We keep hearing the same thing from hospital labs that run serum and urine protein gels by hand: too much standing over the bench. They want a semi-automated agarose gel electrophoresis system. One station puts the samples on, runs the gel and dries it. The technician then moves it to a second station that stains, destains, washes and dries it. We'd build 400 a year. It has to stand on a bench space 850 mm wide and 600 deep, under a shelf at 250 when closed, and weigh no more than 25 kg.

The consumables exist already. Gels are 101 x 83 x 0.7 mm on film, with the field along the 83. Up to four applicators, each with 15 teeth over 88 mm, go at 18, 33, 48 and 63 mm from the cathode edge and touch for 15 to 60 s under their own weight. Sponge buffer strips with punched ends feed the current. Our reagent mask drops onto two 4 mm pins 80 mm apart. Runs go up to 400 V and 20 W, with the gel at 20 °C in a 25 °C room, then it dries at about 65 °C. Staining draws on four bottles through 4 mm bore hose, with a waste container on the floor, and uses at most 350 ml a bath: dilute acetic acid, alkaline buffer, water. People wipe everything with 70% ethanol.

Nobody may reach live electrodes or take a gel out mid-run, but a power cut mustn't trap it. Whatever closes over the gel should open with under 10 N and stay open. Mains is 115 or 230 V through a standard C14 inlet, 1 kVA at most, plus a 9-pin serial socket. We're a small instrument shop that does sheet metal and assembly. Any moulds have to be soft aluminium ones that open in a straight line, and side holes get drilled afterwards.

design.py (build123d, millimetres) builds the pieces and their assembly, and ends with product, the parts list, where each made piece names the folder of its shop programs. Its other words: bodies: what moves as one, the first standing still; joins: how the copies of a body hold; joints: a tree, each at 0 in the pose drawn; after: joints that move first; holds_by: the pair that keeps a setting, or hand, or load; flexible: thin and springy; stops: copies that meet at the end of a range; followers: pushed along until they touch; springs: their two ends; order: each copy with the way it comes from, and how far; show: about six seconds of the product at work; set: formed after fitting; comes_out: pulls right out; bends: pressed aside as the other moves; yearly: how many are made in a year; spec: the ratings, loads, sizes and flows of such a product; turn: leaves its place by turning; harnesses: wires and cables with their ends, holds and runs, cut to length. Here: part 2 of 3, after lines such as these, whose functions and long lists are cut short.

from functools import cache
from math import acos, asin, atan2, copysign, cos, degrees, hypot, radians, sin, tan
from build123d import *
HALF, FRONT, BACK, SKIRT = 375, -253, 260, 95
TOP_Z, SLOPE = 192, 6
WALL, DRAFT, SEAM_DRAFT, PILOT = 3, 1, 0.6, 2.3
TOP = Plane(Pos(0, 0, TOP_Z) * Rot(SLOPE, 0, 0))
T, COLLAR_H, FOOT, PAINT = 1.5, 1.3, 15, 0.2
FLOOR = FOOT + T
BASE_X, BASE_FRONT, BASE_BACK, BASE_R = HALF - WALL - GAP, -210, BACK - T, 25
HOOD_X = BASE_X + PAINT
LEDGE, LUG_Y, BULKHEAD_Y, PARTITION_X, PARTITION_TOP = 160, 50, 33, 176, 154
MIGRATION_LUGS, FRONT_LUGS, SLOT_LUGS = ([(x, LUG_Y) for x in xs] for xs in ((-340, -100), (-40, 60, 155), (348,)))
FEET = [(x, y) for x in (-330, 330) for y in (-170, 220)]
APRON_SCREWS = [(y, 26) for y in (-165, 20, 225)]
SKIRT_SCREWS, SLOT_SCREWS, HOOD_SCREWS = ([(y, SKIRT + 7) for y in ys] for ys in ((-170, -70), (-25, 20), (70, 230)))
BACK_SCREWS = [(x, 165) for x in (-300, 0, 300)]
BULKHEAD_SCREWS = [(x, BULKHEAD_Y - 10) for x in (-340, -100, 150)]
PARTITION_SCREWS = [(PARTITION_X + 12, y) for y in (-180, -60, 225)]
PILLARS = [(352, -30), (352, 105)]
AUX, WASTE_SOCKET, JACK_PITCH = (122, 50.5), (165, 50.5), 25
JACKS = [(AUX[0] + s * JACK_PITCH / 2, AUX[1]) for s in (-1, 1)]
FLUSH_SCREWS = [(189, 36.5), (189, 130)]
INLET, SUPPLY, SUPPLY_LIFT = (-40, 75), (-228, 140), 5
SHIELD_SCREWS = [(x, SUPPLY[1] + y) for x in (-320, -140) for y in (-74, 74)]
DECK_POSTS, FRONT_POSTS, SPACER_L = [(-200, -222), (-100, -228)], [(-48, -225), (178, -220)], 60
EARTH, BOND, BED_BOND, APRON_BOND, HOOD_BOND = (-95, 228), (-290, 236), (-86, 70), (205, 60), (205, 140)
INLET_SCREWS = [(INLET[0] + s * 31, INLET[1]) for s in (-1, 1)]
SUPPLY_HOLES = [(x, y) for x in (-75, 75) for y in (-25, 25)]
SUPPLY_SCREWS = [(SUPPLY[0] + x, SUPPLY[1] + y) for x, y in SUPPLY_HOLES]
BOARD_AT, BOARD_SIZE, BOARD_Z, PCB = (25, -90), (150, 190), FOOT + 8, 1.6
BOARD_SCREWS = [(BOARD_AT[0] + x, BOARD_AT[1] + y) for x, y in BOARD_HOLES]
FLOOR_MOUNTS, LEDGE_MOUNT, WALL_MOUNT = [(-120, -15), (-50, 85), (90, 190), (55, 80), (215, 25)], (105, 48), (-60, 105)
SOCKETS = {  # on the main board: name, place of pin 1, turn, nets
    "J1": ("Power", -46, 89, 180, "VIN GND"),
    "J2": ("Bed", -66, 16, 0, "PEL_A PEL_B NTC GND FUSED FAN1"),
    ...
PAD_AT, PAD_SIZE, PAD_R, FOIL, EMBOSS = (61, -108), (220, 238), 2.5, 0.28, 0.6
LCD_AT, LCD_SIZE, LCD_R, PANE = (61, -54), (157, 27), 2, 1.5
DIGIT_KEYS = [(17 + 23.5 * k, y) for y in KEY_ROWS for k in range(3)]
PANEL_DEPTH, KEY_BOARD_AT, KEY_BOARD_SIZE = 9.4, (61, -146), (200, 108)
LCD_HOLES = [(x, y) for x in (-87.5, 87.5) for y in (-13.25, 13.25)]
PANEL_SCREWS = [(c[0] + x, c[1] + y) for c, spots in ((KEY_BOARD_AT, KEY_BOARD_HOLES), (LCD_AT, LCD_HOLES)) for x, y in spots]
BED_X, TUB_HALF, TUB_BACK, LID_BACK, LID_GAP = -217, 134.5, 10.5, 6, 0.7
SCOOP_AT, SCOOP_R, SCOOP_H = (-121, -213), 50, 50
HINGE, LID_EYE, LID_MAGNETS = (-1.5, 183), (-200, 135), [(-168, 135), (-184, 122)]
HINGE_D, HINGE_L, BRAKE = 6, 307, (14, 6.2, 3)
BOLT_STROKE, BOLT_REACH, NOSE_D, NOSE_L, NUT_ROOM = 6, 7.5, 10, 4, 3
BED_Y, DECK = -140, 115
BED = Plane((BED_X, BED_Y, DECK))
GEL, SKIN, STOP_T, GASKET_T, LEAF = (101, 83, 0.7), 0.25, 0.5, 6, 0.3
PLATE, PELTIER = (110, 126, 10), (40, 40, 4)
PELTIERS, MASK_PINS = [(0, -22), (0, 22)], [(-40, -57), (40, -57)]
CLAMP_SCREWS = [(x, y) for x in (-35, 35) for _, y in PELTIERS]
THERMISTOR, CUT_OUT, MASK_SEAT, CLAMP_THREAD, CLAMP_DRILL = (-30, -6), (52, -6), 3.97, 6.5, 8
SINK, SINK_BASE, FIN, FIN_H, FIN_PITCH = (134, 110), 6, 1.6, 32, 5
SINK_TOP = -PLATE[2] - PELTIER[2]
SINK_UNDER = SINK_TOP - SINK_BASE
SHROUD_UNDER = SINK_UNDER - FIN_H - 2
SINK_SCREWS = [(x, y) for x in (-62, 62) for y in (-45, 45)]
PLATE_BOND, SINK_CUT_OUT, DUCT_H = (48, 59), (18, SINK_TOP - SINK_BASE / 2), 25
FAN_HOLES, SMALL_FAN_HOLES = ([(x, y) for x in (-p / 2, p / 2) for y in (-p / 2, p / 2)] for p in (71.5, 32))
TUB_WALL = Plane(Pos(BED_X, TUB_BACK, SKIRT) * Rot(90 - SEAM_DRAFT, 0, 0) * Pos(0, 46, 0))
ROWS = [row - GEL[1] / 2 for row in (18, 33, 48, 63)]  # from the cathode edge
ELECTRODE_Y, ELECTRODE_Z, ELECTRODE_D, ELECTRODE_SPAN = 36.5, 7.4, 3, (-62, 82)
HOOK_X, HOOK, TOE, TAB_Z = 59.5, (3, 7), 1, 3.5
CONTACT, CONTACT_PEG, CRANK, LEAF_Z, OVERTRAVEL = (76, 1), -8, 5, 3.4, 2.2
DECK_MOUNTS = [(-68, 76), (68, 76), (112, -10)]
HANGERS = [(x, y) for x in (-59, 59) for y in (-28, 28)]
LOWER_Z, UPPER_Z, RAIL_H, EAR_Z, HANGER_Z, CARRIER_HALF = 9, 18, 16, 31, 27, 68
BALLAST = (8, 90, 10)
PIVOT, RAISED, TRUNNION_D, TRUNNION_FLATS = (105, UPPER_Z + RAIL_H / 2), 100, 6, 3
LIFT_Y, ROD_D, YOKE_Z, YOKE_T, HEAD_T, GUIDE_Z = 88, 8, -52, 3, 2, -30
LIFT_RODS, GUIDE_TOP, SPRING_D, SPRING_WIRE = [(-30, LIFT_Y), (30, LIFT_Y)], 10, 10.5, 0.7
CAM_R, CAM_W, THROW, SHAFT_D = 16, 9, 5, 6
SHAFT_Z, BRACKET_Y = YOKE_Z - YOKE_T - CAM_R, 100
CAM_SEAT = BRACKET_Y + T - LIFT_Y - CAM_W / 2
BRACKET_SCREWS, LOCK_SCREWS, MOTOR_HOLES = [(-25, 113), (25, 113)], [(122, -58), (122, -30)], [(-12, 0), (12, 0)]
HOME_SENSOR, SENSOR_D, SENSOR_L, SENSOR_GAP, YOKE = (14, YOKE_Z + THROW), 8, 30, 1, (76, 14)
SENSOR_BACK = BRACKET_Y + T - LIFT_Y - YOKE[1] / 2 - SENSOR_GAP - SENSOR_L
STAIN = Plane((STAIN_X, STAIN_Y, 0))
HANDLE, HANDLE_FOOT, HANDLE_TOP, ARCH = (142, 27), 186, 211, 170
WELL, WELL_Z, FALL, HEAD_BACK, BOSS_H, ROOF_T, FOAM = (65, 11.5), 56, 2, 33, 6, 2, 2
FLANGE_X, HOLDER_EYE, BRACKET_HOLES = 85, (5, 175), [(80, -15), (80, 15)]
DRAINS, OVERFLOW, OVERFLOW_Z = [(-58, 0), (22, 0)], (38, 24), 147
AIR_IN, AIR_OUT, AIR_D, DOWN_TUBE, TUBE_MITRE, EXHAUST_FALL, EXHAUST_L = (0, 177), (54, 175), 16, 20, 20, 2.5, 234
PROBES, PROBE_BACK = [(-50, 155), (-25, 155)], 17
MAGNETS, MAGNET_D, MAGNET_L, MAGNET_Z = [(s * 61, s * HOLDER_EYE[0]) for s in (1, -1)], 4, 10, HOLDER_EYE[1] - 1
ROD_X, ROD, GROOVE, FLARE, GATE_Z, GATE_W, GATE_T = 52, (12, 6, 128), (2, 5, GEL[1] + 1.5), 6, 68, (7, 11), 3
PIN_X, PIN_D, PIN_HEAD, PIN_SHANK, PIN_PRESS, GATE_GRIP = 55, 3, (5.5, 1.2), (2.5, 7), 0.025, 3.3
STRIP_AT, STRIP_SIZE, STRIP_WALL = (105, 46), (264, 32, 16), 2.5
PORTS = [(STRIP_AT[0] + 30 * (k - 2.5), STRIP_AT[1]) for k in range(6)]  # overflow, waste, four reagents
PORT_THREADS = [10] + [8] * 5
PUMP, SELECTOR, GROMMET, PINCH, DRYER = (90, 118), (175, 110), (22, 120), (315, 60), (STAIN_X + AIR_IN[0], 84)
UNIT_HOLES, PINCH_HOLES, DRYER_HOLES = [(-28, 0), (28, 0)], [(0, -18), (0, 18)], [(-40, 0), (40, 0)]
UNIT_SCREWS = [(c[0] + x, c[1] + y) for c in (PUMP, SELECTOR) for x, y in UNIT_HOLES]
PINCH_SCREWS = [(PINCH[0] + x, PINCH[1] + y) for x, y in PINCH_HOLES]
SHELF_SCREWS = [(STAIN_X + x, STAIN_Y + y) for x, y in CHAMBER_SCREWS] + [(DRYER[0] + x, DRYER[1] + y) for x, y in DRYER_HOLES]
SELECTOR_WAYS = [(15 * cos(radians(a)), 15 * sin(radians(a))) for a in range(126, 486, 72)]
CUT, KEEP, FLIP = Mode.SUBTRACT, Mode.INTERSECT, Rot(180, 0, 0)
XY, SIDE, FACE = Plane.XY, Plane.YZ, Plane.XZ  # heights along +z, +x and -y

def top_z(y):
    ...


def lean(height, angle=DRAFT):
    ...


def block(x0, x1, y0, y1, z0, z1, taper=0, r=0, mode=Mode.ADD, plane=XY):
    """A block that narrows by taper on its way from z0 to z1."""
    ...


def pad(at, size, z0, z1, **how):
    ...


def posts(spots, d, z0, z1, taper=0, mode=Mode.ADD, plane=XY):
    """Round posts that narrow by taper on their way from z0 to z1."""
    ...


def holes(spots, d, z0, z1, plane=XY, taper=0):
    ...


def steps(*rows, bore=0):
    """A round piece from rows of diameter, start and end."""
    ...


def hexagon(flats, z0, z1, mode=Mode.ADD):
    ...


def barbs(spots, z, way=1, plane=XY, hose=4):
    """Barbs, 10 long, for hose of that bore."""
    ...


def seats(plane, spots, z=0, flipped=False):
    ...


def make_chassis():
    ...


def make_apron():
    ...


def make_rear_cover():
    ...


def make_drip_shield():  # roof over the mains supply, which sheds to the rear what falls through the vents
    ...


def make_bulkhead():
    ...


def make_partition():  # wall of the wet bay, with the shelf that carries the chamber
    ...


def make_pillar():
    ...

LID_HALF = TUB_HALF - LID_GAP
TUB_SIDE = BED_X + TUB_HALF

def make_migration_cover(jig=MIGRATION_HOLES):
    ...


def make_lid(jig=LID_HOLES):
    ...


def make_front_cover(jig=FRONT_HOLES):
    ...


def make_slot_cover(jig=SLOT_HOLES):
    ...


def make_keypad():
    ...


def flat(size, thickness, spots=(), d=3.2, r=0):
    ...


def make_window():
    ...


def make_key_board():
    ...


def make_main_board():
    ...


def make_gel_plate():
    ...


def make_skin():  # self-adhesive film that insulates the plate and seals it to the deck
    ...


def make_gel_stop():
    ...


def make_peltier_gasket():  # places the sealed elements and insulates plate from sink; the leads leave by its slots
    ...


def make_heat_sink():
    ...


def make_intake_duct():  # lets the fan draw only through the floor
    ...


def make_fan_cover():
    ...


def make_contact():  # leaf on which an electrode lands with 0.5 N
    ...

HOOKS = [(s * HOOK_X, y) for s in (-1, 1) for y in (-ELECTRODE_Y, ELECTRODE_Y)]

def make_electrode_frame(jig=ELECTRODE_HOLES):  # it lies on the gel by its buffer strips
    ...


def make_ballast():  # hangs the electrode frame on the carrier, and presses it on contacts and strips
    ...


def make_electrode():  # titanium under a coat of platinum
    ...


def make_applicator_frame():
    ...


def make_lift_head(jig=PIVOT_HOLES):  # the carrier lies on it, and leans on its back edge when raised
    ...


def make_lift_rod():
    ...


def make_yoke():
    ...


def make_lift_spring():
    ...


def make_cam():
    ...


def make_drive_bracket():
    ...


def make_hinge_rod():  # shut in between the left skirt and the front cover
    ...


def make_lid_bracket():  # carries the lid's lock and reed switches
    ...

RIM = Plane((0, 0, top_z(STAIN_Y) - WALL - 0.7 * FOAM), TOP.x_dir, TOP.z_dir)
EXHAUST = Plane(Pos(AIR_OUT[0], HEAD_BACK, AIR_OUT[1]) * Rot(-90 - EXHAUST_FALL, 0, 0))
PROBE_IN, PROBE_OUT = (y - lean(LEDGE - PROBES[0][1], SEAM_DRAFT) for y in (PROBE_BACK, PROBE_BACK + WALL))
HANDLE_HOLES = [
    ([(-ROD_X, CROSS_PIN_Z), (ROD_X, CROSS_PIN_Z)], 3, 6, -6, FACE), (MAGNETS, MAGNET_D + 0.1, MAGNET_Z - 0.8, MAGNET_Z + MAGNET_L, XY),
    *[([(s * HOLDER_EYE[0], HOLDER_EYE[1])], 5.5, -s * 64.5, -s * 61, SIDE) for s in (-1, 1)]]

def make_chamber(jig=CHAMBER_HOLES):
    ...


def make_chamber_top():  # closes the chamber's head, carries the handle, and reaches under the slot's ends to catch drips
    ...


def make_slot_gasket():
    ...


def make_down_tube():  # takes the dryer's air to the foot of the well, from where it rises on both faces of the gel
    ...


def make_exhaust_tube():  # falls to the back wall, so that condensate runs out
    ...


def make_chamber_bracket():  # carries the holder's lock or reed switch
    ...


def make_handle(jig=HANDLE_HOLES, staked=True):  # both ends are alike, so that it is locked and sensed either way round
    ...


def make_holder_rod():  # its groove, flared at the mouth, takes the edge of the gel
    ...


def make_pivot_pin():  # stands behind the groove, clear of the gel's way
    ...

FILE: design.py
def make_gate():  # swings on one pin and snaps onto the other
    x, throat, half = 2 * PIN_X, PIN_D / 2 - 0.25, GATE_W[1] / 2
    with BuildPart() as p:
        with BuildSketch():
            with Locations((PIN_X - 3, 0)):
                SlotCenterToCenter(x - 6, GATE_W[0])
            with Locations((x - 4, 0)):
                RectangleRounded(14, GATE_W[1], 0.5)
            with Locations((0, 0), (x, 0)):
                Circle(PIN_D / 2 + 0.12, mode=CUT)
            Polygon((x - throat, -3.3), (x + throat, -3.3), (x + throat, 1.5), (x + 1.9, half), (x - 2.6, half), (x - throat, 1.5), align=None, mode=CUT)
        extrude(amount=GATE_T)
    return p.part


def make_port_guard():
    length, width, height = STRIP_SIZE
    with BuildPart() as p:
        pad((0, 0), (length, width), height, 0, taper=2, r=6)
        pad((0, 0), (length - 2 * STRIP_WALL, width - 2 * STRIP_WALL), height, STRIP_WALL, taper=2, r=3.5, mode=CUT)
        for (y, _), d in zip(PORTS, PORT_THREADS):
            holes([(y - STRIP_AT[0], 0)], d + 0.4, 0, STRIP_WALL)
    return p.part


# Bought parts
def ring(d, bore, height):
    with BuildPart() as p:
        steps((d, 0, height), bore=bore)
    return p.part


@cache
def screw(length, d=3, head=(5.5, 2.4)):
    with BuildPart() as p:
        steps((d, 0, -length), (head[0], 0, head[1]))
        fillet(p.edges().sort_by(Axis.Z)[-1], 1.3)
        for size in ((3, 0.7), (0.7, 3)):
            pad((0, 0), size, 1, head[1], mode=CUT)
    return p.part


def nut(d, flats, height):
    with BuildPart() as p:
        hexagon(flats, 0, height)
        steps(bore=d)
    return p.part


def make_hexagon_bolt():
    with BuildPart() as p:
        steps((3, 0, -12))
        hexagon(5.5, 0, 2)
    return p.part


def make_flush_screw():
    with BuildPart() as p:
        steps((4, 0, -8))
        posts([(0, 0)], 7.7, 0, -2, 45)
        hexagon(2.5, -1.6, 0, CUT)
    return p.part


def make_clinch_nut():
    with BuildPart() as p:
        steps((5.4, 0, -0.9), (7.9, 0, 2), bore=4)
    return p.part


def make_spacer():
    with BuildPart() as p:
        hexagon(5.5, 0, SPACER_L)
        steps((3, SPACER_L, SPACER_L + 6))
        holes([(0, 0)], 3, 0, 8)
    return p.part


def make_foot():
    with BuildPart() as p:
        posts([(0, 0)], 25, 0, -FOOT, 7.5)
    return p.part


def make_tie_mount():
    with BuildPart() as p:
        pad((0, 0), (19, 19), 0, 1.5, r=2)
        pad((0, 0), (8, 8), 1.5, 4.5)
        for size in ((4, 8), (8, 4)):
            pad((0, 0), size, 1.5, 3.3, mode=CUT)
    return p.part


def make_jack_screw():
    with BuildPart() as p:
        hexagon(5, 0, 5)
        steps((3, 0, -6))
        holes([(0, 0)], 2.5, 1, 5)
    return p.part


def make_aux_socket():  # D-sub 9, female
    with BuildPart() as p:
        pad((0, 0), (31, 12.5), 0, -3, r=1)
        pad((0, 0), (18, 10), -3, -10)
        with BuildSketch() as shell:
            Trapezoid(17, 8, 80, rotation=180)
            fillet(shell.vertices(), 2.2)
        extrude(amount=6)
        holes([(2.77 * k / 2, 1.42 if k % 2 == 0 else -1.42) for k in range(-4, 5)], 1.2, 1, 6)
        holes([(-JACK_PITCH / 2, 0), (JACK_PITCH / 2, 0)], 3, -3, 0)
    return p.part


def make_waste_socket():
    with BuildPart() as p:
        with BuildSketch() as flange:
            Circle(6.25)
            Rectangle(12.5, 6.25, align=(Align.CENTER, Align.MIN))
            chamfer(flange.vertices().group_by(Axis.Y)[-1], 2)
        extrude(amount=3)
        steps((10, 0, -14))
        holes([(0, 0)], 9, 3, 0.5)
        holes([(0, 0)], 8, 3, -4)
        holes([(-1.4, 1.5), (1.4, 1.5), (0, -1.5)], 1, -4, -9)
    return p.part


def make_inlet():  # IEC 60320 C14
    with BuildPart() as p:
        pad((0, 0), (72, 32), 0, 3, r=4)
        pad((0, 0), (47.5, 27.5), 0, -30)
        pad((-9, 0), (24.5, 16.5), 3, -14, r=2, mode=CUT)
        for spot, z in (((-16, -2), -2), ((-2, -2), -2), ((-9, 2), 1)):
            pad(spot, (2, 4), -14, z)
        pad((16, 0), (10, 19), 3, 6, taper=15)
        holes([(x - INLET[0], 0) for x, _ in INLET_SCREWS], 3.4, 0, 3)
    return p.part


def make_power_supply():  # its M4 screws may enter 3 mm at most
    with BuildPart() as p:
        pad((0, 0), (215, 115), 0, 30)
        holes([(-50, 0)], 58, 30, 28)
        holes(SUPPLY_HOLES, 4, 0, 5)
    return p.part


def fan(size, depth, spots, d):
    with BuildPart() as p:
        pad((0, 0), (size, size), 0, depth, r=3)
        holes([(0, 0)], size - 4, 0, depth)
        steps((0.4 * size, 0, depth))
        with BuildSketch(), PolarLocations(size / 3, 7):
            Rectangle(0.3 * size, 0.08 * size)
        extrude(amount=2)
        holes(spots, d, 0, depth)
    return p.part


def make_gear_motor():
    with BuildPart() as p:
        steps((32, 0, -52), (12, 0, 2))
        holes([(0, 0)], SHAFT_D, 2, -10)
        holes(MOTOR_HOLES, 3, 0, -6)
    return p.part


def make_motor_shaft():
    with BuildPart() as p:
        steps((SHAFT_D - 0.03, -10, 19))
        block(SHAFT_D / 2 - 0.5, SHAFT_D, -3, 3, 4, 19, mode=CUT)
    return p.part


def make_lock():
    with BuildPart() as p:
        steps((16, 0, -30), (NOSE_D, 0, NOSE_L))
        holes([(0, 0)], 4.1, NOSE_L, -20)
    return p.part


def make_reed_switch():  # senses its magnet through the closed wall
    with BuildPart() as p:
        steps((NOSE_D, NOSE_L, -18))
        hexagon(13, -2, 0)
    return p.part


def make_pump():
    with BuildPart() as p:
        pad((0, 0), (66, 20), 0, 3, r=6)
        steps((42, 0, 26), (30, 0, -48))
        pad((0, -13), (30, 18), 5, 24)
        barbs([(-10, 15), (10, 15)], 22, 1, FACE)
        holes(UNIT_HOLES, 3.4, 0, 3)
    return p.part


def make_selector_valve():
    with BuildPart() as p:
        pad((0, 0), (66, 20), 0, 3, r=6)
        steps((42, 0, 26), (30, 0, -55))
        pad((0, -16), (24, 12), 5, 24)
        barbs([(-6, 15), (6, 15)], 22, 1, FACE)
        barbs(SELECTOR_WAYS, 26)
        holes(UNIT_HOLES, 3.4, 0, 3)
    return p.part


def make_pinch_valve():
    with BuildPart() as p:
        pad((0, 0), (20, 46), 0, 3, r=4)
        steps((24, 3, 23))
        pad((0, 0), (14, 16), 23, 36, r=2)
        for s in (-1, 1):
            barbs([(0, STRIP_AT[1] - FLOOR)], s * 7, s, SIDE)
        holes(PINCH_HOLES, 3.4, 0, 3)
    return p.part


def make_dryer():
    with BuildPart() as p:
        pad((0, 0), (66, 70), 0, 30, r=12)
        pad((0, 0), (90, 14), 0, 3, r=4)
        posts([(0, AIR_IN[1] - LEDGE)], AIR_D - 0.2, 30, 58, plane=FACE)
        holes([(0, AIR_IN[1] - LEDGE)], AIR_D - 2, 0, 58, FACE)
        holes([(0, 8)], 36, 30, 6)
        holes(DRYER_HOLES, 3.4, 0, 3)
    return p.part


def make_union(hose=4):
    with BuildPart() as p:
        hexagon(hose + 8, 0, 2.5)
        steps((hose + 4, 0, -9))
        barbs([(0, 0)], 2.5, hose=hose)
        barbs([(0, 0)], -9, -1, hose=hose)
        steps(bore=hose - 1.2)
    return p.part


def make_nipple():
    with BuildPart() as p:
        hexagon(13, 0, 4)
        barbs([(0, 0)], 4, hose=6)
        steps((PORT_THREADS[0], 0, -8), bore=4.8)
    return p.part


def make_elbow():
    with BuildPart() as p:
        pad((0, 0), (8, 8), 0, 9, r=1)
        steps((6, 0, -8))
        barbs([(0, 5)], 4, 1, FACE)
        holes([(0, 0)], 3, -8, 7)
    return p.part


def make_buffer_strip():  # hooked on by its punched ends; the electrode sinks 0.5 into its sponge
    with BuildPart() as p:
        block(-GEL[0] / 2, GEL[0] / 2, GEL[1] / 2 - 10, GEL[1] / 2, SKIN + GEL[2], ELECTRODE_Z - ELECTRODE_D / 2 + 0.5)
        pad((0, ELECTRODE_Y), (2 * HOOK_X + 14, 12), TAB_Z, TAB_Z + 0.5, r=2)
        for at in HOOKS[1::2]:
            pad(at, (HOOK[0] + 0.4, HOOK[1] + 0.3), 0, LOWER_Z, mode=CUT)
    return p.part


def make_applicator():  # 15 teeth of 4 mm with gaps of 2; z = 0 under its ears
    with BuildPart() as p:
        pad((0, 0), (96, 1.5), 0, -20)
        pad((0, 0), (107, 1.5), 0, 12)
        teeth = [(6 * k, -16) for k in range(-7, 8)]
        for x, _ in teeth:
            pad((x, 0), (4, 0.14), -20, -26)
        holes(teeth, 3, 0.1, 1, FACE)
    return p.part


# Places
WET = SIDE.offset(PARTITION_X + T)
REAR = Plane((0, BASE_BACK, 0), (-1, 0, 0), (0, 1, 0))
DRIVE = Plane(BED.location * Pos(0, BRACKET_Y + T, SHAFT_Z) * Rot(90, 0, 0))
BED_SIDE, STAIN_SIDE = (Plane(p.location * SIDE.location) for p in (BED, STAIN))
STAIN_FACE = Plane(STAIN.location * FACE.location)
LOCK_X, HEAD_X = TUB_SIDE + WALL + 0.5 + NUT_ROOM + T, WELL[0] + 4 + NUT_ROOM + T
SKIRT_X, BRAKE_X = HALF - lean(5), (LID_HALF + TUB_HALF - BRAKE[2]) / 2
MOUNTS = seats(XY, FLOOR_MOUNTS, FLOOR) + seats(BED, DECK_MOUNTS, -WALL, True) + seats(XY, [LEDGE_MOUNT], LEDGE - T, True) + seats(SIDE, [WALL_MOUNT], PARTITION_X, True)
STUDS = seats(XY, [EARTH, BOND], FOOT) + seats(SIDE, [APRON_BOND], -BASE_X) + seats(SIDE, [HOOD_BOND], -HOOD_X - T) + seats(XY, [BED_BOND], FOOT)
PAIR = [BED.location, BED.location * Rot(0, 0, 180)]


def both(plane, spots, z, inward=False):
    """Seats at -z and at z, which face away from each other."""
    return seats(plane, spots, -z, not inward) + seats(plane, spots, z, inward)


if __name__ == "__main__":
    bed, stain = BED.location, STAIN.location
    gel, seal, toothed, m3_nut, panel_nut = flat(GEL, GEL[2]), ring(7.5, 3.6, 1), ring(8, 4.3, 0.5), nut(3, 5.5, 2.4), nut(NOSE_D, 13, 2)
    locks = seats(SIDE, [LID_EYE], LOCK_X, True) + seats(STAIN_SIDE, [HOLDER_EYE], -HEAD_X)
    reeds = seats(SIDE, LID_MAGNETS[:1], LOCK_X, True) + seats(STAIN_SIDE, [HOLDER_EYE], HEAD_X, True) + seats(SIDE, LID_MAGNETS[1:], LOCK_X, True)
    rods = [stain * Pos(-ROD_X, 0, GATE_Z), stain * Pos(ROD_X, 0, GATE_Z) * Rot(0, 0, 180)]
    sensor = DRIVE * Pos(HOME_SENSOR[0], HOME_SENSOR[1] - SHAFT_Z)

    def each(places, piece):
        return [place * piece for place in places]

    assembly = Compound(children=[
        Pos() * make_chassis(),  # Chassis-1
        Pos() * make_apron(),  # Apron-1
        Pos() * make_bulkhead(),  # Bulkhead-1
        Pos() * make_partition(),  # Partition-1
        Pos() * make_rear_cover(),  # Rear cover-1
        Pos() * make_front_cover(),  # Front cover-1
        Pos() * make_slot_cover(),  # Slot cover-1
        Pos() * make_migration_cover(),  # Migration cover-1
        Pos() * make_lid(),  # Lid-1
        *each(seats(XY, FEET, FOOT), make_foot()),  # Foot
        *each(seats(XY, PILLARS, FLOOR), make_pillar()),  # Pillar
        *each(seats(XY, PILLARS, FOOT, True) + seats(XY, PILLARS, LEDGE), screw(8)),  # Pillar screw
        *each(seats(XY, BULKHEAD_SCREWS + PARTITION_SCREWS, FLOOR + T), screw(6)),  # Floor screw
        *each(both(SIDE, APRON_SCREWS, BASE_X), screw(6)),  # Apron screw
        *each(both(SIDE, HOOD_SCREWS, HOOD_X + T) + seats(FACE, BACK_SCREWS, -BACK, True), screw(6)),  # Rear cover screw
        *each(both(SIDE, SKIRT_SCREWS, SKIRT_X) + seats(SIDE, SLOT_SCREWS, SKIRT_X), screw(8)),  # Skirt screw
        *each(seats(XY, MIGRATION_LUGS + FRONT_LUGS + SLOT_LUGS, LEDGE + WALL), screw(8)),  # Lug screw
        *each(seats(XY, DECK_POSTS, SKIRT - T, True), screw(13, 2.9)),  # Deck screw
        *each(seats(XY, FRONT_POSTS, SKIRT + SPACER_L, True), Part([Pos(0, 0, -6) * ring(4, 3, 6)])),  # Insert
        *each(seats(XY, FRONT_POSTS, SKIRT), make_spacer()),  # Cover spacer
        *each(seats(XY, FRONT_POSTS, SKIRT - T, True), screw(8)),  # Soffit screw
        *each(seats(FACE, FLUSH_SCREWS, -BASE_BACK, True), make_flush_screw()),  # Countersunk screw
        *each(seats(FACE, FLUSH_SCREWS, 2 * T - BASE_BACK), make_clinch_nut()),  # Clinch nut

        Pos(*SUPPLY, FLOOR + SUPPLY_LIFT) * make_power_supply(),  # Power supply-1
        *each(seats(XY, SUPPLY_SCREWS, FLOOR), ring(10, 4.3, SUPPLY_LIFT)),  # Supply spacer
        *each(seats(XY, SUPPLY_SCREWS, FOOT, True), toothed),  # Supply washer
        *each(seats(XY, SUPPLY_SCREWS, FOOT - 0.5, True), screw(10, 4, (8, 3.1))),  # Supply screw
        Pos() * make_drip_shield(),  # Drip shield-1
        *each(seats(XY, SHIELD_SCREWS, FLOOR + T), screw(6)),  # Shield screw
        REAR * Pos(-INLET[0], INLET[1]) * make_inlet(),  # Mains inlet-1
        *each(seats(FACE, INLET_SCREWS, -BASE_BACK - 3, True), screw(8)),  # Inlet screw
        *each(STUDS, ring(4, 0, 12)),  # Earth stud
        *each(STUDS, Pos(0, 0, T + 1) * toothed),  # Toothed washer
        *each(STUDS, Pos(0, 0, T + 1.5) * nut(4, 7, 3.2)),  # Earth nut
        REAR * Pos(-AUX[0], AUX[1], -T) * make_aux_socket(),  # Aux socket-1
        *each(seats(FACE, JACKS, -BASE_BACK, True), make_jack_screw()),  # Jack screw
        REAR * Pos(-WASTE_SOCKET[0], WASTE_SOCKET[1]) * make_waste_socket(),  # Waste socket-1
        REAR * Pos(-WASTE_SOCKET[0], WASTE_SOCKET[1], -T - 2) * panel_nut,  # Socket nut-1
        *each(seats(XY, BOARD_SCREWS, FOOT), ring(4.2, 3, 8)),  # Standoff
        Pos(*BOARD_AT, BOARD_Z) * make_main_board(),  # Main board-1
        *each(seats(XY, BOARD_SCREWS, BOARD_Z + PCB), screw(6)),  # Board screw
        *each(MOUNTS, make_tie_mount()),  # Tie mount

        TOP * make_keypad(),  # Keypad-1
        TOP * Pos(*LCD_AT, -FOIL - PANE) * make_window(),  # Window-1
        TOP * Pos(*LCD_AT, -PANEL_DEPTH - PCB) * (flat((182, 33.5), PCB, LCD_HOLES, 3.5) + flat((162.5, 27), PCB + 4.8)),  # Display-1
        TOP * Pos(*KEY_BOARD_AT, -PANEL_DEPTH - PCB) * make_key_board(),  # Key board-1
        *each(seats(TOP, PANEL_SCREWS, -PANEL_DEPTH - PCB, True), screw(8, 2.9)),  # Panel screw

        bed * make_gel_plate(),  # Gel plate-1
        bed * make_skin(),  # Skin-1
        bed * Pos(0, -GEL[1] / 2 - 2.5, SKIN) * make_gel_stop(),  # Gel stop-1
        *each(seats(BED, MASK_PINS, -9), ring(4, 0, 16)),  # Mask pin
        *each(seats(BED, PELTIERS, SINK_TOP), flat(PELTIER, PELTIER[2])),  # Peltier
        bed * Pos(0, 0, SINK_TOP - 1) * make_peltier_gasket(),  # Peltier gasket-1
        BED_SIDE * Pos(*THERMISTOR, PLATE[0] / 2 - 15) * ring(4, 0, 18),  # Thermistor-1
        BED_SIDE * Pos(*CUT_OUT, PLATE[0] / 2 - 15) * ring(4, 0, 18),  # Thermal cut-out-1
        bed * Pos(*PLATE_BOND, -PLATE[2] - 1.4) * ring(6, 3.2, 0.5),  # Bond washer-1
        bed * Pos(*PLATE_BOND, -PLATE[2] - 1.4) * FLIP * screw(6),  # Bond screw-1
        bed * make_heat_sink(),  # Heat sink-1
        BED_SIDE * Pos(*SINK_CUT_OUT, SINK[0] / 2 - 15) * ring(4, 0, 18),  # Sink cut-out-1
        *each(seats(BED, CLAMP_SCREWS, SINK_UNDER - 0.5), ring(7, 3.2, 0.5)),  # Wave washer
        *each(seats(BED, CLAMP_SCREWS, SINK_UNDER - 0.5, True), screw(16)),  # Clamp screw
        bed * make_fan_cover(),  # Fan cover-1
        *each(seats(BED, SINK_SCREWS, SINK_UNDER - T, True), screw(16, 2.9)),  # Sink screw
        bed * Pos(0, 0, SHROUD_UNDER) * FLIP * fan(80, 25, FAN_HOLES, 4.3),  # Peltier fan-1
        *each(seats(BED, FAN_HOLES, SHROUD_UNDER - 25, True), screw(30)),  # Fan screw
        Pos(BED_X, BED_Y, FLOOR) * make_intake_duct(),  # Intake duct-1
        TUB_WALL * Pos(0, 0, -WALL - 10) * fan(40, 10, SMALL_FAN_HOLES, 3.4),  # Migration fan-1
        *each(seats(TUB_WALL, SMALL_FAN_HOLES), screw(20)),  # Tub screw
        *each(seats(TUB_WALL, SMALL_FAN_HOLES, -WALL - 10, True), nut(3, 5.5, 4)),  # Tub nut
        *each(PAIR, Pos(CONTACT) * make_contact()),  # Contact
        *each(PAIR, Pos(*CONTACT, LEAF_Z + LEAF) * screw(14)),  # Contact screw
        *each(PAIR, Pos(CONTACT) * seal),  # Contact seal
        *each([p * Pos(*CONTACT, z) for z in (-WALL - 2.4, -WALL - 5.7, LEAF_Z - 2.4) for p in PAIR], m3_nut),  # Contact nut

        bed * make_drive_bracket(),  # Drive bracket-1
        *each(seats(BED, BRACKET_SCREWS + LOCK_SCREWS, SINK_TOP - T, True), screw(9.5, 2.9)),  # Bracket screw
        DRIVE * make_gear_motor(),  # Gear motor-1
        DRIVE * make_motor_shaft(),  # Motor shaft-1
        *each(seats(DRIVE, MOTOR_HOLES, T), screw(6)),  # Motor screw
        DRIVE * Pos(0, 0, CAM_SEAT) * make_cam(),  # Cam-1
        DRIVE * Pos(SHAFT_D / 2 + 7.5, 0, CAM_SEAT + CAM_W / 2) * Rot(0, 90, 0) * Part([Pos(0, 0, -8) * ring(3, 0, 8)]),  # Set screw-1
        sensor * Pos(0, 0, SENSOR_BACK) * ring(SENSOR_D, 0, SENSOR_L),  # Home sensor-1
        *each([sensor * FLIP, sensor * Pos(0, 0, T)], nut(SENSOR_D, 13, 3)),  # Sensor nut
        bed * Pos(0, LIFT_Y, YOKE_Z - YOKE_T) * make_yoke(),  # Yoke-1
        *each(seats(BED, LIFT_RODS, YOKE_Z), make_lift_rod()),  # Lift rod
        *each(seats(BED, LIFT_RODS, YOKE_Z), make_lift_spring()),  # Lift spring
        *each(seats(BED, LIFT_RODS, YOKE_Z - YOKE_T, True) + seats(BED, LIFT_RODS, UPPER_Z), screw(8)),  # Lift screw
        bed * make_lift_head(),  # Lift head-1
        bed * make_applicator_frame(),  # Applicator frame-1
        bed * make_electrode_frame(),  # Electrode frame-1
        *each(PAIR, Pos(0, ELECTRODE_Y, ELECTRODE_Z) * make_electrode()),  # Electrode
        *each(seats(BED, [(x, 0) for x, _ in HANGERS[::2]], HANGER_Z), make_ballast()),  # Ballast
        *each(seats(BED, HANGERS, HANGER_Z + BALLAST[2]), screw(19, 2.9)),  # Hanger screw
        *each(PAIR, make_buffer_strip()),  # Buffer strip
        *each(seats(BED, [(0, y) for y in ROWS[::2]], EAR_Z), make_applicator()),  # Applicator
        bed * Pos(0, 0, SKIN) * gel,  # Gel-1
        SIDE * Pos(*HINGE, T - BASE_X) * make_hinge_rod(),  # Hinge rod-1
        *each(both(SIDE.offset(BED_X), [HINGE], BRAKE_X), ring(*BRAKE)),  # Friction washer
        Pos() * make_lid_bracket(),  # Lid bracket-1
        *each([stain * Pos(0, HOLDER_EYE[0]) * Rot(0, 0, turn) for turn in (180, 0)], make_chamber_bracket()),  # Chamber bracket
        *each(locks, make_lock()),  # Lock
        *each(locks, Pos(0, 0, -20) * ring(4, 0, 20 + BOLT_REACH)),  # Lock bolt
        *each(reeds, make_reed_switch()),  # Reed switch
        *each(locks + reeds, Pos(0, 0, T) * panel_nut),  # Bracket nut
        *each(seats(SIDE, LID_MAGNETS, BED_X + LID_HALF - 3.5), ring(6, 0, 3)),  # Lid magnet
        *each(seats(STAIN, MAGNETS, MAGNET_Z), ring(MAGNET_D, 0, MAGNET_L)),  # Holder magnet

        stain * make_chamber(),  # Chamber-1
        stain * RIM.location * make_chamber_top(),  # Chamber top-1
        stain * RIM.location * Pos(0, 0, -0.3 * FOAM) * make_slot_gasket(),  # Slot gasket-1
        stain * make_down_tube(),  # Down tube-1
        stain * EXHAUST.location * make_exhaust_tube(),  # Exhaust tube-1
        *each(seats(STAIN_FACE, PROBES, -PROBE_IN), seal),  # Probe seal
        *each(seats(STAIN_FACE, PROBES, 1 - PROBE_IN), make_hexagon_bolt()),  # Level probe
        *each([seat for z in (0, 3.3) for seat in seats(STAIN_FACE, PROBES, -PROBE_OUT - z, True)], m3_nut),  # Probe nut
        *each(seats(STAIN, DRAINS, WELL_Z - WALL - BOSS_H, True), make_elbow()),  # Elbow
        stain * Pos(*OVERFLOW, OVERFLOW_Z) * FLIP * make_nipple(),  # Overflow nipple-1
        Pos(*DRYER, LEDGE) * make_dryer(),  # Dryer-1
        *each(seats(XY, SHELF_SCREWS[:4], LEDGE + WALL + T) + seats(XY, SHELF_SCREWS[4:], LEDGE + WALL), screw(8)),  # Shelf screw
        WET * Pos(PUMP) * make_pump(),  # Pump-1
        WET * Pos(SELECTOR) * make_selector_valve(),  # Selector valve-1
        *each(seats(WET, UNIT_SCREWS, 3), screw(8)),  # Unit screw
        Pos(*PINCH, FLOOR) * make_pinch_valve(),  # Pinch valve-1
        *each(seats(XY, PINCH_SCREWS, FLOOR + 3), screw(6)),  # Valve screw
        WET * Pos(*GROMMET, -T - 2) * (ring(18, 3.2, T + 4) - Pos(0, 0, 2) * ring(20, 14, T)),  # Grommet-1
        SIDE * Pos(*STRIP_AT, BASE_X) * make_port_guard(),  # Port guard-1
        *each(seats(SIDE, PORTS[:1], BASE_X + STRIP_WALL), make_union(6)),  # Overflow union
        *each(seats(SIDE, PORTS[:1], BASE_X - T, True), nut(10, 14, 3)),  # Overflow nut
        *each(seats(SIDE, PORTS[1:], BASE_X + STRIP_WALL), make_union()),  # Hose union
        *each(seats(SIDE, PORTS[1:], BASE_X - T, True), nut(8, 12, 3)),  # Union nut
        stain * make_handle(),  # Handle-1
        *each(rods, make_holder_rod()),  # Holder rod
        *each(seats(STAIN_FACE, HANDLE_HOLES[0][0], -5), ring(3, 0, 10)),  # Cross pin
        stain * Pos(-PIN_X, 0, GATE_Z - GATE_GRIP) * make_gate(),  # Gate-1
        *each(seats(STAIN, [(-PIN_X, 0), (PIN_X, 0)], GATE_Z - GATE_GRIP, True), make_pivot_pin()),  # Pivot pin
        stain * Pos(0, GEL[2] / 2, GATE_Z + GATE_T - GATE_GRIP + GEL[1] / 2) * Rot(90, 0, 0) * gel,  # Gel-2
    ])


UP, DOWN, LEFT, RIGHT, FORE, AFT = (0, 0, 1), (0, 0, -1), (-1, 0, 0), (1, 0, 0), (0, -1, 0), (0, 1, 0)
WHITE, GREY, BASE_GREY, STEEL = "#cbc9cc", "#979ca5 plastic", "#85878a paint", "galvanised steel DX51D"


def made(name, material, finish):
    return {name: {"folder": name.lower().replace(" ", "_"), "material": material, "finish": finish}}


def bought(what, *names, **more):
    return {name: {"bought": what, **more} for name in names}


def threads(male, d, pitch, spots, z0, z1, plane=XY):
    return [{"male": male, "d": d, "pitch": pitch, "from": point(plane, *s, z0), "to": point(plane, *s, z1)} for s in spots]


def point(plane, *local):
    return [round(v, 2) for v in plane.from_local_coords(local)]


def copies(name, last, first=1):
    return [f"{name}-{k}" for k in range(first, last + 1)]


def put(names, way=UP, travel=40):
    return {"put": [names] if isinstance(names, str) else names, "from": tuple(way), "travel": travel}


def end(copy, plane, at, out, by="lead", **more):
    """A wire end on a unit, given in the coordinates of plane."""
    return {"on": copy, "by": by, "at": point(plane, *at), "out": tuple(plane.from_local_coords(out) - plane.origin), **more}


def tie(k, bundle, along=RIGHT):
    return {"tie": f"Tie mount-{k}", "at": tuple((MOUNTS[k - 1] * Pos(0, 0, 4.6 + bundle / 2)).position), "along": along}


def loom(ref, after, ends, runs, targets, holds={}, heavy={}, links=(), plugged=None, **plug):
    """A harness from one socket of the main board; targets: where its pins go; heavy: wire and amps of the pins that carry more than a signal wire does; plugged: the later step at which it reaches the board."""
    name, *_, nets = SOCKETS[ref]
    colours = {"FUSED": "red", "+5V": "red", "GND": "black"}
    wires = [[net, f"board.{k}", to, *heavy.get(k, (f"AWG26 {colours.get(net, ('white', 'blue', 'yellow', 'orange')[k % 4])}", 0.3))]
             for k, (net, to) in enumerate(zip(nets.split(), targets.split()), 1)]
    return {"name": name, "after": after, "ends": {"board": {"board": "Main board-1", "ref": ref, "after": plugged or after, **plug}, **ends}, "holds": holds, "runs": runs, "wires": [*wires, *links]}


def hose(name, a, b, length, *points, d=6, bore=4):
    return {"name": name, "after": "@wet bay", "ends": {"a": end(*a, "fitting"), "b": end(*b, "fitting")}, "runs": [["a", length, *points, "b"]],
            "cables": [{"kind": f"silicone hose {d}x{bore}", "d": d, "from": "a", "to": "b"}]}


def port(k):
    return f"Hose union-{k}" if k else "Overflow union-1", SIDE, (*PORTS[k], BASE_X + STRIP_WALL - 19), DOWN


def elbow(k):
    return f"Elbow-{k}", STAIN, (DRAINS[k - 1][0], 14, WELL_Z - WALL - BOSS_H - 5), AFT


def common(side):
    return "Selector valve-1", WET, (SELECTOR[0] + 6 * side, SELECTOR[1] - 32, 15), FORE


def way(k):
    return "Selector valve-1", WET, (SELECTOR[0] + SELECTOR_WAYS[k][0], SELECTOR[1] + SELECTOR_WAYS[k][1], 36), UP


HARNESSES = [
    {"name": "Mains", "after": "Mains inlet-1",
     "ends": {"inlet": end("Mains inlet-1", REAR, (-INLET[0], INLET[1], -30), DOWN, "spade 4.8", row=LEFT, pitch=12),
              "supply": end("Power supply-1", XY, (SUPPLY[0] + 107.5, SUPPLY[1] + 25, 39), RIGHT, "ferrule", row=AFT, pitch=9.5),
              "stud": end("Earth stud-1", XY, (*EARTH, FLOOR), FORE, "ring M4", row=UP)},
     "runs": [["inlet", 115, "supply"], ["inlet", 130, [-65, 185, 45], "stud"]],
     "wires": [["L", "inlet.1", "supply.1", "0.75 mm2 brown", 3], ["N", "inlet.2", "supply.2", "0.75 mm2 blue", 3],
               ["PE", "inlet.3", "supply.3", "0.75 mm2 green-yellow"], ["PE", "inlet.3", "stud.1", "0.75 mm2 green-yellow"]]},
    {"name": "Bonding", "after": "Mains inlet-1",
     "ends": {"floor": end("Earth stud-2", XY, (*BOND, FLOOR), LEFT, "ring M4", row=UP), "apron": end("Earth stud-3", XY, (T - BASE_X, *APRON_BOND), AFT, "ring M4", row=RIGHT),
              "cover": end("Earth stud-4", XY, (-HOOD_X, *HOOD_BOND), FORE, "ring M4", row=RIGHT)},
     "runs": [["floor", 95, "apron"], ["floor", 280, [-345, 222, 70], [-340, 140, 105], "cover"]],
     "wires": [["PE", "floor.1", f"{panel}.1", "0.75 mm2 green-yellow"] for panel in ("apron", "cover")]},
    {"name": "Plate earth", "after": "Fan screw-1",
     "ends": {"plate": end("Bond screw-1", BED, (*PLATE_BOND, -PLATE[2]), (1, 1, 0), "ring M3", row=DOWN), "floor": end("Earth stud-5", XY, (*BED_BOND, FLOOR), (-1, -1.5, 0), "ring M4", row=UP, after="@migration")},
     "runs": [["plate", 205, [-135, 20, 50], "floor"]], "wires": [["PE", "plate.1", "floor.1", "0.75 mm2 green-yellow"]]},
    loom("J1", "Board screw-1", {"supply": end("Power supply-1", XY, (SUPPLY[0] + 107.5, SUPPLY[1] - 40, 39), RIGHT, "ferrule", row=AFT, pitch=9.5)},
         [["supply", 75, "tie", 100, [-18, 40, 34], "board"]], "supply.1 supply.2", {"tie": tie(2, 6)}, {1: ("1.5 mm2 red", 10), 2: ("1.5 mm2 black", 10)}),
    loom("J2", "@migration", {
        **{f"peltier{k}": end(f"Peltier-{k}", BED, (PELTIER[0] / 2, y + 12, SINK_TOP + 2), RIGHT, row=AFT) for k, (_, y) in enumerate(PELTIERS, 1)},
        "ntc": end("Thermistor-1", BED, (PLATE[0] / 2 + 3, *THERMISTOR), RIGHT, row=AFT), "cutout": end("Thermal cut-out-1", BED, (PLATE[0] / 2 + 3, *CUT_OUT), RIGHT, row=AFT),
        "sink": end("Sink cut-out-1", BED, (SINK[0] / 2 + 3, *SINK_CUT_OUT), RIGHT, row=AFT), "fan": end("Peltier fan-1", BED, (40, 25, SHROUD_UNDER - 10), RIGHT)},
        [["peltier1", 95, "tie"], ["peltier2", 125, "tie"], ["ntc", 65, "tie"], ["cutout", 95, "tie"], ["sink", 65, "tie"], ["tie", 140, "board"], ["fan", 165, [-70, -85, 62], "board"]],
        "cutout.1 peltier1.2 ntc.1 ntc.2 fan.1 fan.2", {"tie": tie(8, 5)}, {1: ("AWG22 PTFE red", 3), 2: ("AWG22 PTFE black", 3)},
        [["LINK", "cutout.2", "sink.1", "AWG22 PTFE red", 3], ["GUARDED", "sink.2", "peltier2.1", "AWG22 PTFE red", 3], ["SERIES", "peltier2.2", "peltier1.1", "AWG22 PTFE black", 3]]),
    loom("J3", "Contact nut-1", {
        "anode": end("Contact screw-1", BED, (*CONTACT, -WALL - 2.4), RIGHT, "ring M3", row=DOWN),
        "cathode": end("Contact screw-2", BED, (-CONTACT[0], -CONTACT[1], -WALL - 2.4), (-0.4, 1, 0), "ring M3", row=DOWN)},
        [["anode", 140, [-60, -135, 90], "board"], ["cathode", 90, "left", 140, "right", 180, [-70, -105, 90], "board"]], "anode.1 cathode.1", {"left": tie(6, 3), "right": tie(7, 3)},
        {1: ("AWG22 600 V red", 0.2), 2: ("AWG22 600 V black", 0.2)}, plugged="@migration"),
    loom("J4", "@migration", {
        "motor": end("Gear motor-1", DRIVE, (16, 0, -40), RIGHT), "fan": end("Migration fan-1", TUB_WALL, (20, -10, -WALL - 5), RIGHT),
        "home": end("Home sensor-1", DRIVE, (HOME_SENSOR[0], HOME_SENSOR[1] - SHAFT_Z, SENSOR_BACK), DOWN)},
        [["motor", 90, "tie"], ["fan", 155, [-170, 20, 95], "tie"], ["home", 115, "tie"], ["tie", 110, [-62, -35, 55], "board"]],
        "motor.1 motor.2 motor.3 motor.4 motor.5 fan.1 fan.2 home.1 home.2 home.3", {"tie": tie(1, 5)}),

    loom("J5", "@migration", {"lock": end("Lock-1", SIDE, (*LID_EYE, LOCK_X + 30), UP), "reed": end("Reed switch-1", SIDE, (*LID_MAGNETS[0], LOCK_X + 18), UP),
                              "check": end("Reed switch-3", SIDE, (*LID_MAGNETS[1], LOCK_X + 18), UP)},
         [["lock", 150, "board"], ["reed", 135, "board"], ["check", 140, "board"]], "lock.1 lock.2 reed.1 reed.2 check.1 check.2"),
    loom("J6", "Shelf screw-1", {
        "lock": end("Lock-2", STAIN, (-HEAD_X - 30, *HOLDER_EYE), LEFT), "reed": end("Reed switch-2", STAIN, (HEAD_X + 15, HOLDER_EYE[0] - NOSE_D / 2, HOLDER_EYE[1]), FORE),
        "drain": end("Pinch valve-1", XY, (PINCH[0] - 12, PINCH[1], FLOOR + 8), LEFT, "spade 2.8", row=UP, pitch=7, after="@wet bay"),
        **{f"probe{k}": end(f"Level probe-{k}", STAIN, (x, PROBE_OUT + 2.4, z), DOWN, "ring M3", row=AFT) for k, (x, z) in enumerate(PROBES, 1)}},
        [["lock", 115, "tie"], ["reed", 145, [340, -32, 170], "shelf", 150, [168, -35, 163], "tie"], ["probe1", 60, "wall"], ["probe2", 85, "wall"],
         ["drain", 85, "floor", 120, [195, 22, 60], "wall"], ["wall", 105, "tie", 135, "board"]], "lock.1 lock.2 reed.1 reed.2 drain.1 drain.2 probe1.1 probe2.1",
        {"wall": {"by": "Grommet-1", "at": point(WET, *GROMMET, -T / 2), "along": LEFT}, "floor": {**tie(5, 2), "after": "@wet bay"}, "tie": tie(10, 3.5, UP),
         "shelf": {"by": "tape", "on": "Partition-1", "at": (240, -31, LEDGE + 1), "along": LEFT}},
        plugged="Board screw-1", fitted_in_place=True),  # the crimped contacts pass the grommet before their housing goes on
    loom("J7", "Board screw-1", {
        "dryer": end("Dryer-1", XY, (DRYER[0] - 33, DRYER[1] + 16, LEDGE + 15), LEFT), "pump": end("Pump-1", WET, (*PUMP, -48), DOWN), "valve": end("Selector valve-1", WET, (*SELECTOR, -55), DOWN)},
        [["dryer", 170, [140, 95, 160], "tie"], ["pump", 70, "tie"], ["valve", 160, "tie"], ["tie", 175, [80, 25, 125], "board"]],
        "dryer.1 dryer.2 dryer.3 dryer.4 pump.1 pump.2 valve.1 valve.2 valve.3 valve.4",
        {"tie": tie(9, 4.5)}, {1: ("AWG20 red", 4.2), 2: ("AWG20 black", 4.2)}),
    loom("J8", "Board screw-1", {
        "aux": end("Aux socket-1", REAR, (-AUX[0], AUX[1], -T - 10), DOWN, "solder", row=RIGHT, pitch=2.8),
        "waste": end("Waste socket-1", REAR, (-WASTE_SOCKET[0], WASTE_SOCKET[1], -14), DOWN, "solder", row=RIGHT, pitch=2.8)},
        [["aux", 80, "rear"], ["waste", 110, "rear"], ["rear", 115, "front", 110, [60, 25, 52], "board"]], "aux.2 aux.3 aux.5 waste.1 waste.2",  # TIA-574
        {"rear": tie(3, 4, FORE), "front": tie(4, 4, FORE)}),
    loom("J9", "Board screw-1", {"keys": {"board": "Key board-1", "ref": "J1"}}, [{"via": ["board", 240, [20, -135, 95], "keys"], "cover": "braid"}], "keys.1 keys.2 keys.3 keys.4"),
    {"name": "Display", "after": "Panel screw-1", "runs": [["keys", 70, "display"]],
     "ends": {"keys": {"board": "Key board-1", "ref": "J2"}, "display": end("Display-1", TOP, (LCD_AT[0] + 65, LCD_AT[1], -PANEL_DEPTH - PCB), DOWN, "JST PH 4", row=LEFT)},
     "wires": [[net, f"keys.{k}", f"display.{k}", f"AWG26 {colour}", 0.1] for k, (net, colour) in enumerate(zip(SOCKETS["J9"][-1].split(), ("red", "black", "orange", "white")), 1)]},
    hose("Overflow hose", ("Overflow nipple-1", STAIN, (*OVERFLOW, OVERFLOW_Z - 14), DOWN), port(0), 118, d=9, bore=6),
    # Run backward, the pump empties the chamber: through the selector into a bottle, or with the selector shut through the pinch valve to waste
    hose("Drain hose", common(1), ("Pinch valve-1", XY, (PINCH[0] - 17, PINCH[1], STRIP_AT[1]), LEFT), 195, [240, 125, 34]),
    hose("Waste hose", ("Pinch valve-1", XY, (PINCH[0] + 17, PINCH[1], STRIP_AT[1]), RIGHT), port(1), 23.2),
    hose("Fill hose", ("Pump-1", WET, (PUMP[0] - 10, PUMP[1] - 32, 15), FORE), elbow(1), 100),
    hose("Suction hose", common(-1), ("Pump-1", WET, (PUMP[0] + 10, PUMP[1] - 32, 15), FORE), 110),
    hose("Return hose", elbow(2), way(0), 225, [280, 42, 66], [270, 110, 120]),
    *[hose(f"Reagent hose {k}", port(k + 1), way(k), length) for k, length in enumerate((185, 170, 170, 175), 1)],
]

# The open lid leans on the back edge of the tub, past its centre
EDGE_Y = TUB_BACK + lean(top_z(TUB_BACK) - SKIRT, SEAM_DRAFT)
EDGE = (EDGE_Y - HINGE[0], top_z(EDGE_Y) - HINGE[1])
LID_OPEN = round(SLOPE + degrees(atan2(*EDGE) + acos((top_z(HINGE[0]) - HINGE[1]) * cos(radians(SLOPE)) / hypot(*EDGE))), 1)
GATE_OPEN = round(360 - degrees(asin((GATE_W[1] + PIN_D) / (4 * PIN_X))), 1)
HOLDER_OUT, APPLICATOR_OUT, FILM_OUT, CARRIER_OUT = 150, 35, 90, 25


def act(name, joint, grip, at, curve, hold="Chassis-1", by=()):
    return {"act": name, "joint": joint, "from": curve[0][0], "to": curve[-1][0], "grip": grip, "at": at, "hold": hold, "by": by, "curve": curve, "source": "worked"}


def lower(name, joint, grip, at, curve):
    """The way back of what only its weight resists."""
    return act(name, joint, grip, at, [(value, -force) for value, force in curve[::-1]])


LID_GRIP = "lid", "Lid-1", (SCOOP_AT[0], SCOOP_AT[1] - SCOOP_R + 1.5, SKIRT + 1)
LID_BRAKES = [[washer, "Lid-1"] for washer in copies("Friction washer", 2)]
CARRIER_ACT = "carrier.turn", "Applicator frame-1", point(BED, 0, -62, UPPER_Z), [(0, 1.4), (60, 0.7), (90, 0), (RAISED, -0.2)]
APPLICATOR_ACT = "applicator 1", "Applicator-1", point(BED, 0, ROWS[0], EAR_Z + 9), [(0, 0.05), (APPLICATOR_OUT, 0.05)]
HOLDER_ACT = "holder", "Handle-1", point(STAIN, 0, 0, HANDLE_TOP - 8), [(0, 1.6), (HOLDER_OUT, 1.6)]
ACTS = [
    act("open lid", *LID_GRIP, [(0, 3.6), (60, 3.1), (100, 1.8), (LID_OPEN, 1.4)], by=LID_BRAKES), act("raise carrier", *CARRIER_ACT),
    {"act": "lay gel", "mate": "agarose gel on film", "grip": "Gel-1", "at": point(BED, 0, -GEL[1] / 2, SKIN), "hold": "Chassis-1", "by": ["water film"],
     "curve": [(0, 0), (30, 0.3)], "source": "worked"},
    lower("lower carrier", *CARRIER_ACT), lower("insert applicator", *APPLICATOR_ACT), act("close lid", *LID_GRIP, [(LID_OPEN, 2.2), (100, 1.8), (60, 0.5), (0, 0.1)], by=LID_BRAKES),
    {"act": "key press", "mate": "finger", "grip": "Keypad-1", "at": point(TOP, *DIGIT_KEYS[0], EMBOSS), "hold": "Chassis-1", "by": ["the foil", "a bought tactile switch"],
     "curve": [(0, 0), (0.22, 0.8), (0.42, 4.3), (0.47, 4.2)], "source": "worked"},
    act("remove applicator", *APPLICATOR_ACT), act("pull gel holder", *HOLDER_ACT),
    act("open gate", "gate", "Gate-1", point(STAIN, PIN_X - 10, 0, GATE_Z - 2), [(0, 0), (0.4, 8), (3, 0.1), (90, 0.05)], "Handle-1", [["Gate-1", "Pivot pin-2"]]),
    act("insert film", "film", "Gel-2", point(STAIN, 0, 0, GATE_Z + 4), [(FILM_OUT, 0.06), (0, 0.06)], "Handle-1"),
    lower("lower gel holder", *HOLDER_ACT),
]

product = {
    "name": "Agarose gel electrophoresis system",
    "yearly": 400,
    "pieces": {
        **made("Chassis", "steel DC01", BASE_GREY), **made("Apron", "steel DC01", BASE_GREY), **made("Rear cover", "steel DC01", WHITE + " paint"),
        **made("Bulkhead", STEEL, "zinc steel"), **made("Partition", STEEL, "zinc steel"), **made("Fan cover", STEEL, "zinc steel"), **made("Drive bracket", STEEL, "zinc steel"),
        **made("Lid bracket", STEEL, "zinc steel"), **made("Drip shield", STEEL, "zinc steel"), **made("Chamber bracket", "stainless steel 304", "stainless steel"),
        **made("Front cover", "ABS V0", WHITE + " plastic"), **made("Slot cover", "ABS V0", WHITE + " plastic"),
        **made("Migration cover", "PC-ABS V0", GREY), **made("Lid", "PC-ABS V0", GREY),
        **made("Keypad", "PET", "#dadcdc plastic"), **made("Window", "PC", "clear"),
        **made("Main board", "FR4", "green plastic"), **made("Key board", "FR4", "green plastic"),
        **made("Pillar", "aluminium 6061-T6", "aluminium"), **made("Gel plate", "aluminium 6061-T6", "aluminium"), **made("Heat sink", "aluminium 6063-T6", "aluminium"),
        **made("Skin", "PET", "white plastic"), **made("Gel stop", "PET", "white plastic"), **made("Peltier gasket", "foam", "black rubber"),
        **made("Intake duct", "foam", "black rubber"), **made("Slot gasket", "foam", "black rubber"),
        "Contact": {"folder": "contact", "material": "phosphor bronze", "finish": "gold", "flexible": True},
        **made("Cam", "acetal (POM)", "white plastic"), **made("Electrode", "titanium grade 2", "stainless steel"),
        **made("Applicator frame", "PC", "#3c4046 plastic"), **made("Electrode frame", "PP V0", "white plastic"),
        **{k: v for name in ("Yoke", "Lift rod", "Lift spring", "Lift head", "Ballast") for k, v in made(name, "stainless steel 304", "stainless steel").items()},
        **made("Hinge rod", "stainless steel 303", "stainless steel"), **made("Pivot pin", "stainless steel 316", "stainless steel"),
        **{k: v for name in ("Chamber", "Chamber top", "Down tube", "Exhaust tube") for k, v in made(name, "PP", "#d8d8d0 plastic").items()},
        **made("Gate", "PP", "#55585e plastic"), **made("Port guard", "PP", "black plastic"),
        **made("Holder rod", "stainless steel 316", "stainless steel"), "Handle": {"folder": "handle", "material": "PP", "finish": "#55585e plastic", "set": True},
        # Set screw, lift, motor and fan screws have a locking patch, and the Peltier modules thermal paste; neither is drawn
        **bought("ISO4017 M3x12", "Level probe", finish="stainless steel", material="stainless steel 316"),
        **bought("bonded seal M3, stainless 316 with EPDM lip", "Probe seal", "Contact seal", finish="stainless steel", material="stainless steel 316"),
        **bought("ISO7045 M3x6", "Floor screw", "Apron screw", "Rear cover screw", "Board screw", "Motor screw", "Valve screw", "Shield screw", "Bond screw"), **bought("ISO7045 M4x10", "Supply screw"),
        **bought("ISO7045 M3x8", "Pillar screw", "Skirt screw", "Lug screw", "Inlet screw", "Lift screw", "Shelf screw", "Unit screw", "Soffit screw"),
        **bought("ISO7045 M3x14", "Contact screw", finish="stainless steel"), **bought("ISO7045 M3x16", "Clamp screw"), **bought("ISO7045 M3x20", "Tub screw"), **bought("ISO7045 M3x30", "Fan screw"),
        **bought("TAPPING 2.9x8", "Panel screw"), **bought("TAPPING 2.9x9.5", "Bracket screw"), **bought("TAPPING 2.9x13", "Deck screw"), **bought("TAPPING 2.9x16", "Sink screw"),
        **bought("TAPPING 2.9x19", "Hanger screw", finish="stainless steel"), **bought("INSERT M3x6", "Insert"),
        **bought("ISO10511 M3", "Tub nut"), **bought("ISO4032 M3", "Contact nut", "Probe nut", finish="stainless steel"), **bought("ISO4032 M4", "Earth nut"), **bought("CLINCH M4", "Clinch nut"),
        **bought("STUD M4x12", "Earth stud"), **bought("STANDOFF M3x8", "Standoff"), **bought("ISO4026 M3x8", "Set screw"), **bought("ISO2338 4x16", "Mask pin"),
        **bought("DIN137 M3", "Wave washer"), **bought("ISO2338 3x10", "Cross pin", finish="stainless steel"),
        **bought("MAGNET 6x3", "Lid magnet"), **bought("MAGNET 4x10", "Holder magnet"), **bought("FOOT 25x15", "Foot"),
        **bought("toothed lock washer DIN 6797 A 4.3", "Toothed washer", "Supply washer", finish="zinc steel"),
        **bought("toothed lock washer DIN 6797 A 3.2", "Bond washer", finish="zinc steel"), **bought("round spacer 10 x 4.3 x 5", "Supply spacer", finish="nickel"),
        **bought("hexagon spacer M3 x 60, male and female", "Cover spacer", finish="zinc steel", threads=threads(True, 3, 0.5, [(0, 0)], SPACER_L, SPACER_L + 6) + threads(False, 3, 0.5, [(0, 0)], 0, 8)),
        **bought("EPDM washer 6 x 14 x 3", "Friction washer", finish="black rubber", material="rubber EPDM"),
        **bought("countersunk socket screw DIN 7991 M4 x 8", "Countersunk screw", finish="stainless steel", threads=threads(True, 4, 0.7, [(0, 0)], -2, -8)),
        **bought("D-sub jack screw", "Jack screw", finish="nickel", threads=threads(True, 3, 0.5, [(0, 0)], 0, -6)),
        **bought("D-sub 9 socket with threaded flange", "Aux socket", finish="nickel", grams=8, threads=threads(False, 3, 0.5, [(-JACK_PITCH / 2, 0), (JACK_PITCH / 2, 0)], 0, -3)),
        **bought("3-pole miniature panel socket", "Waste socket", finish="black plastic", grams=4, threads=threads(True, 10, 0.75, [(0, 0)], 0, -8)),
        **bought("panel nut M10 x 0.75", "Socket nut", "Bracket nut", finish="nickel", threads=threads(False, 10, 0.75, [(0, 0)], 0, 2)),
        **bought("IEC C14 inlet module 250 V 6 A with two-pole switch, two fuses and filter", "Mains inlet", finish="black plastic", grams=70),
        **bought("enclosed power supply 115/230 V to 24 V 350 W with fan", "Power supply", finish="aluminium", grams=760, threads=threads(False, 4, 0.7, SUPPLY_HOLES, 0, 5)),
        **bought("LCD module 40 x 2, I2C, 5 V 0.5 W", "Display", finish="#5f7f5c plastic", grams=75),
        **bought("Peltier module 40 x 40, 12 V 36 W, sealed", "Peltier", finish="white plastic", material="ceramic", grams=23),
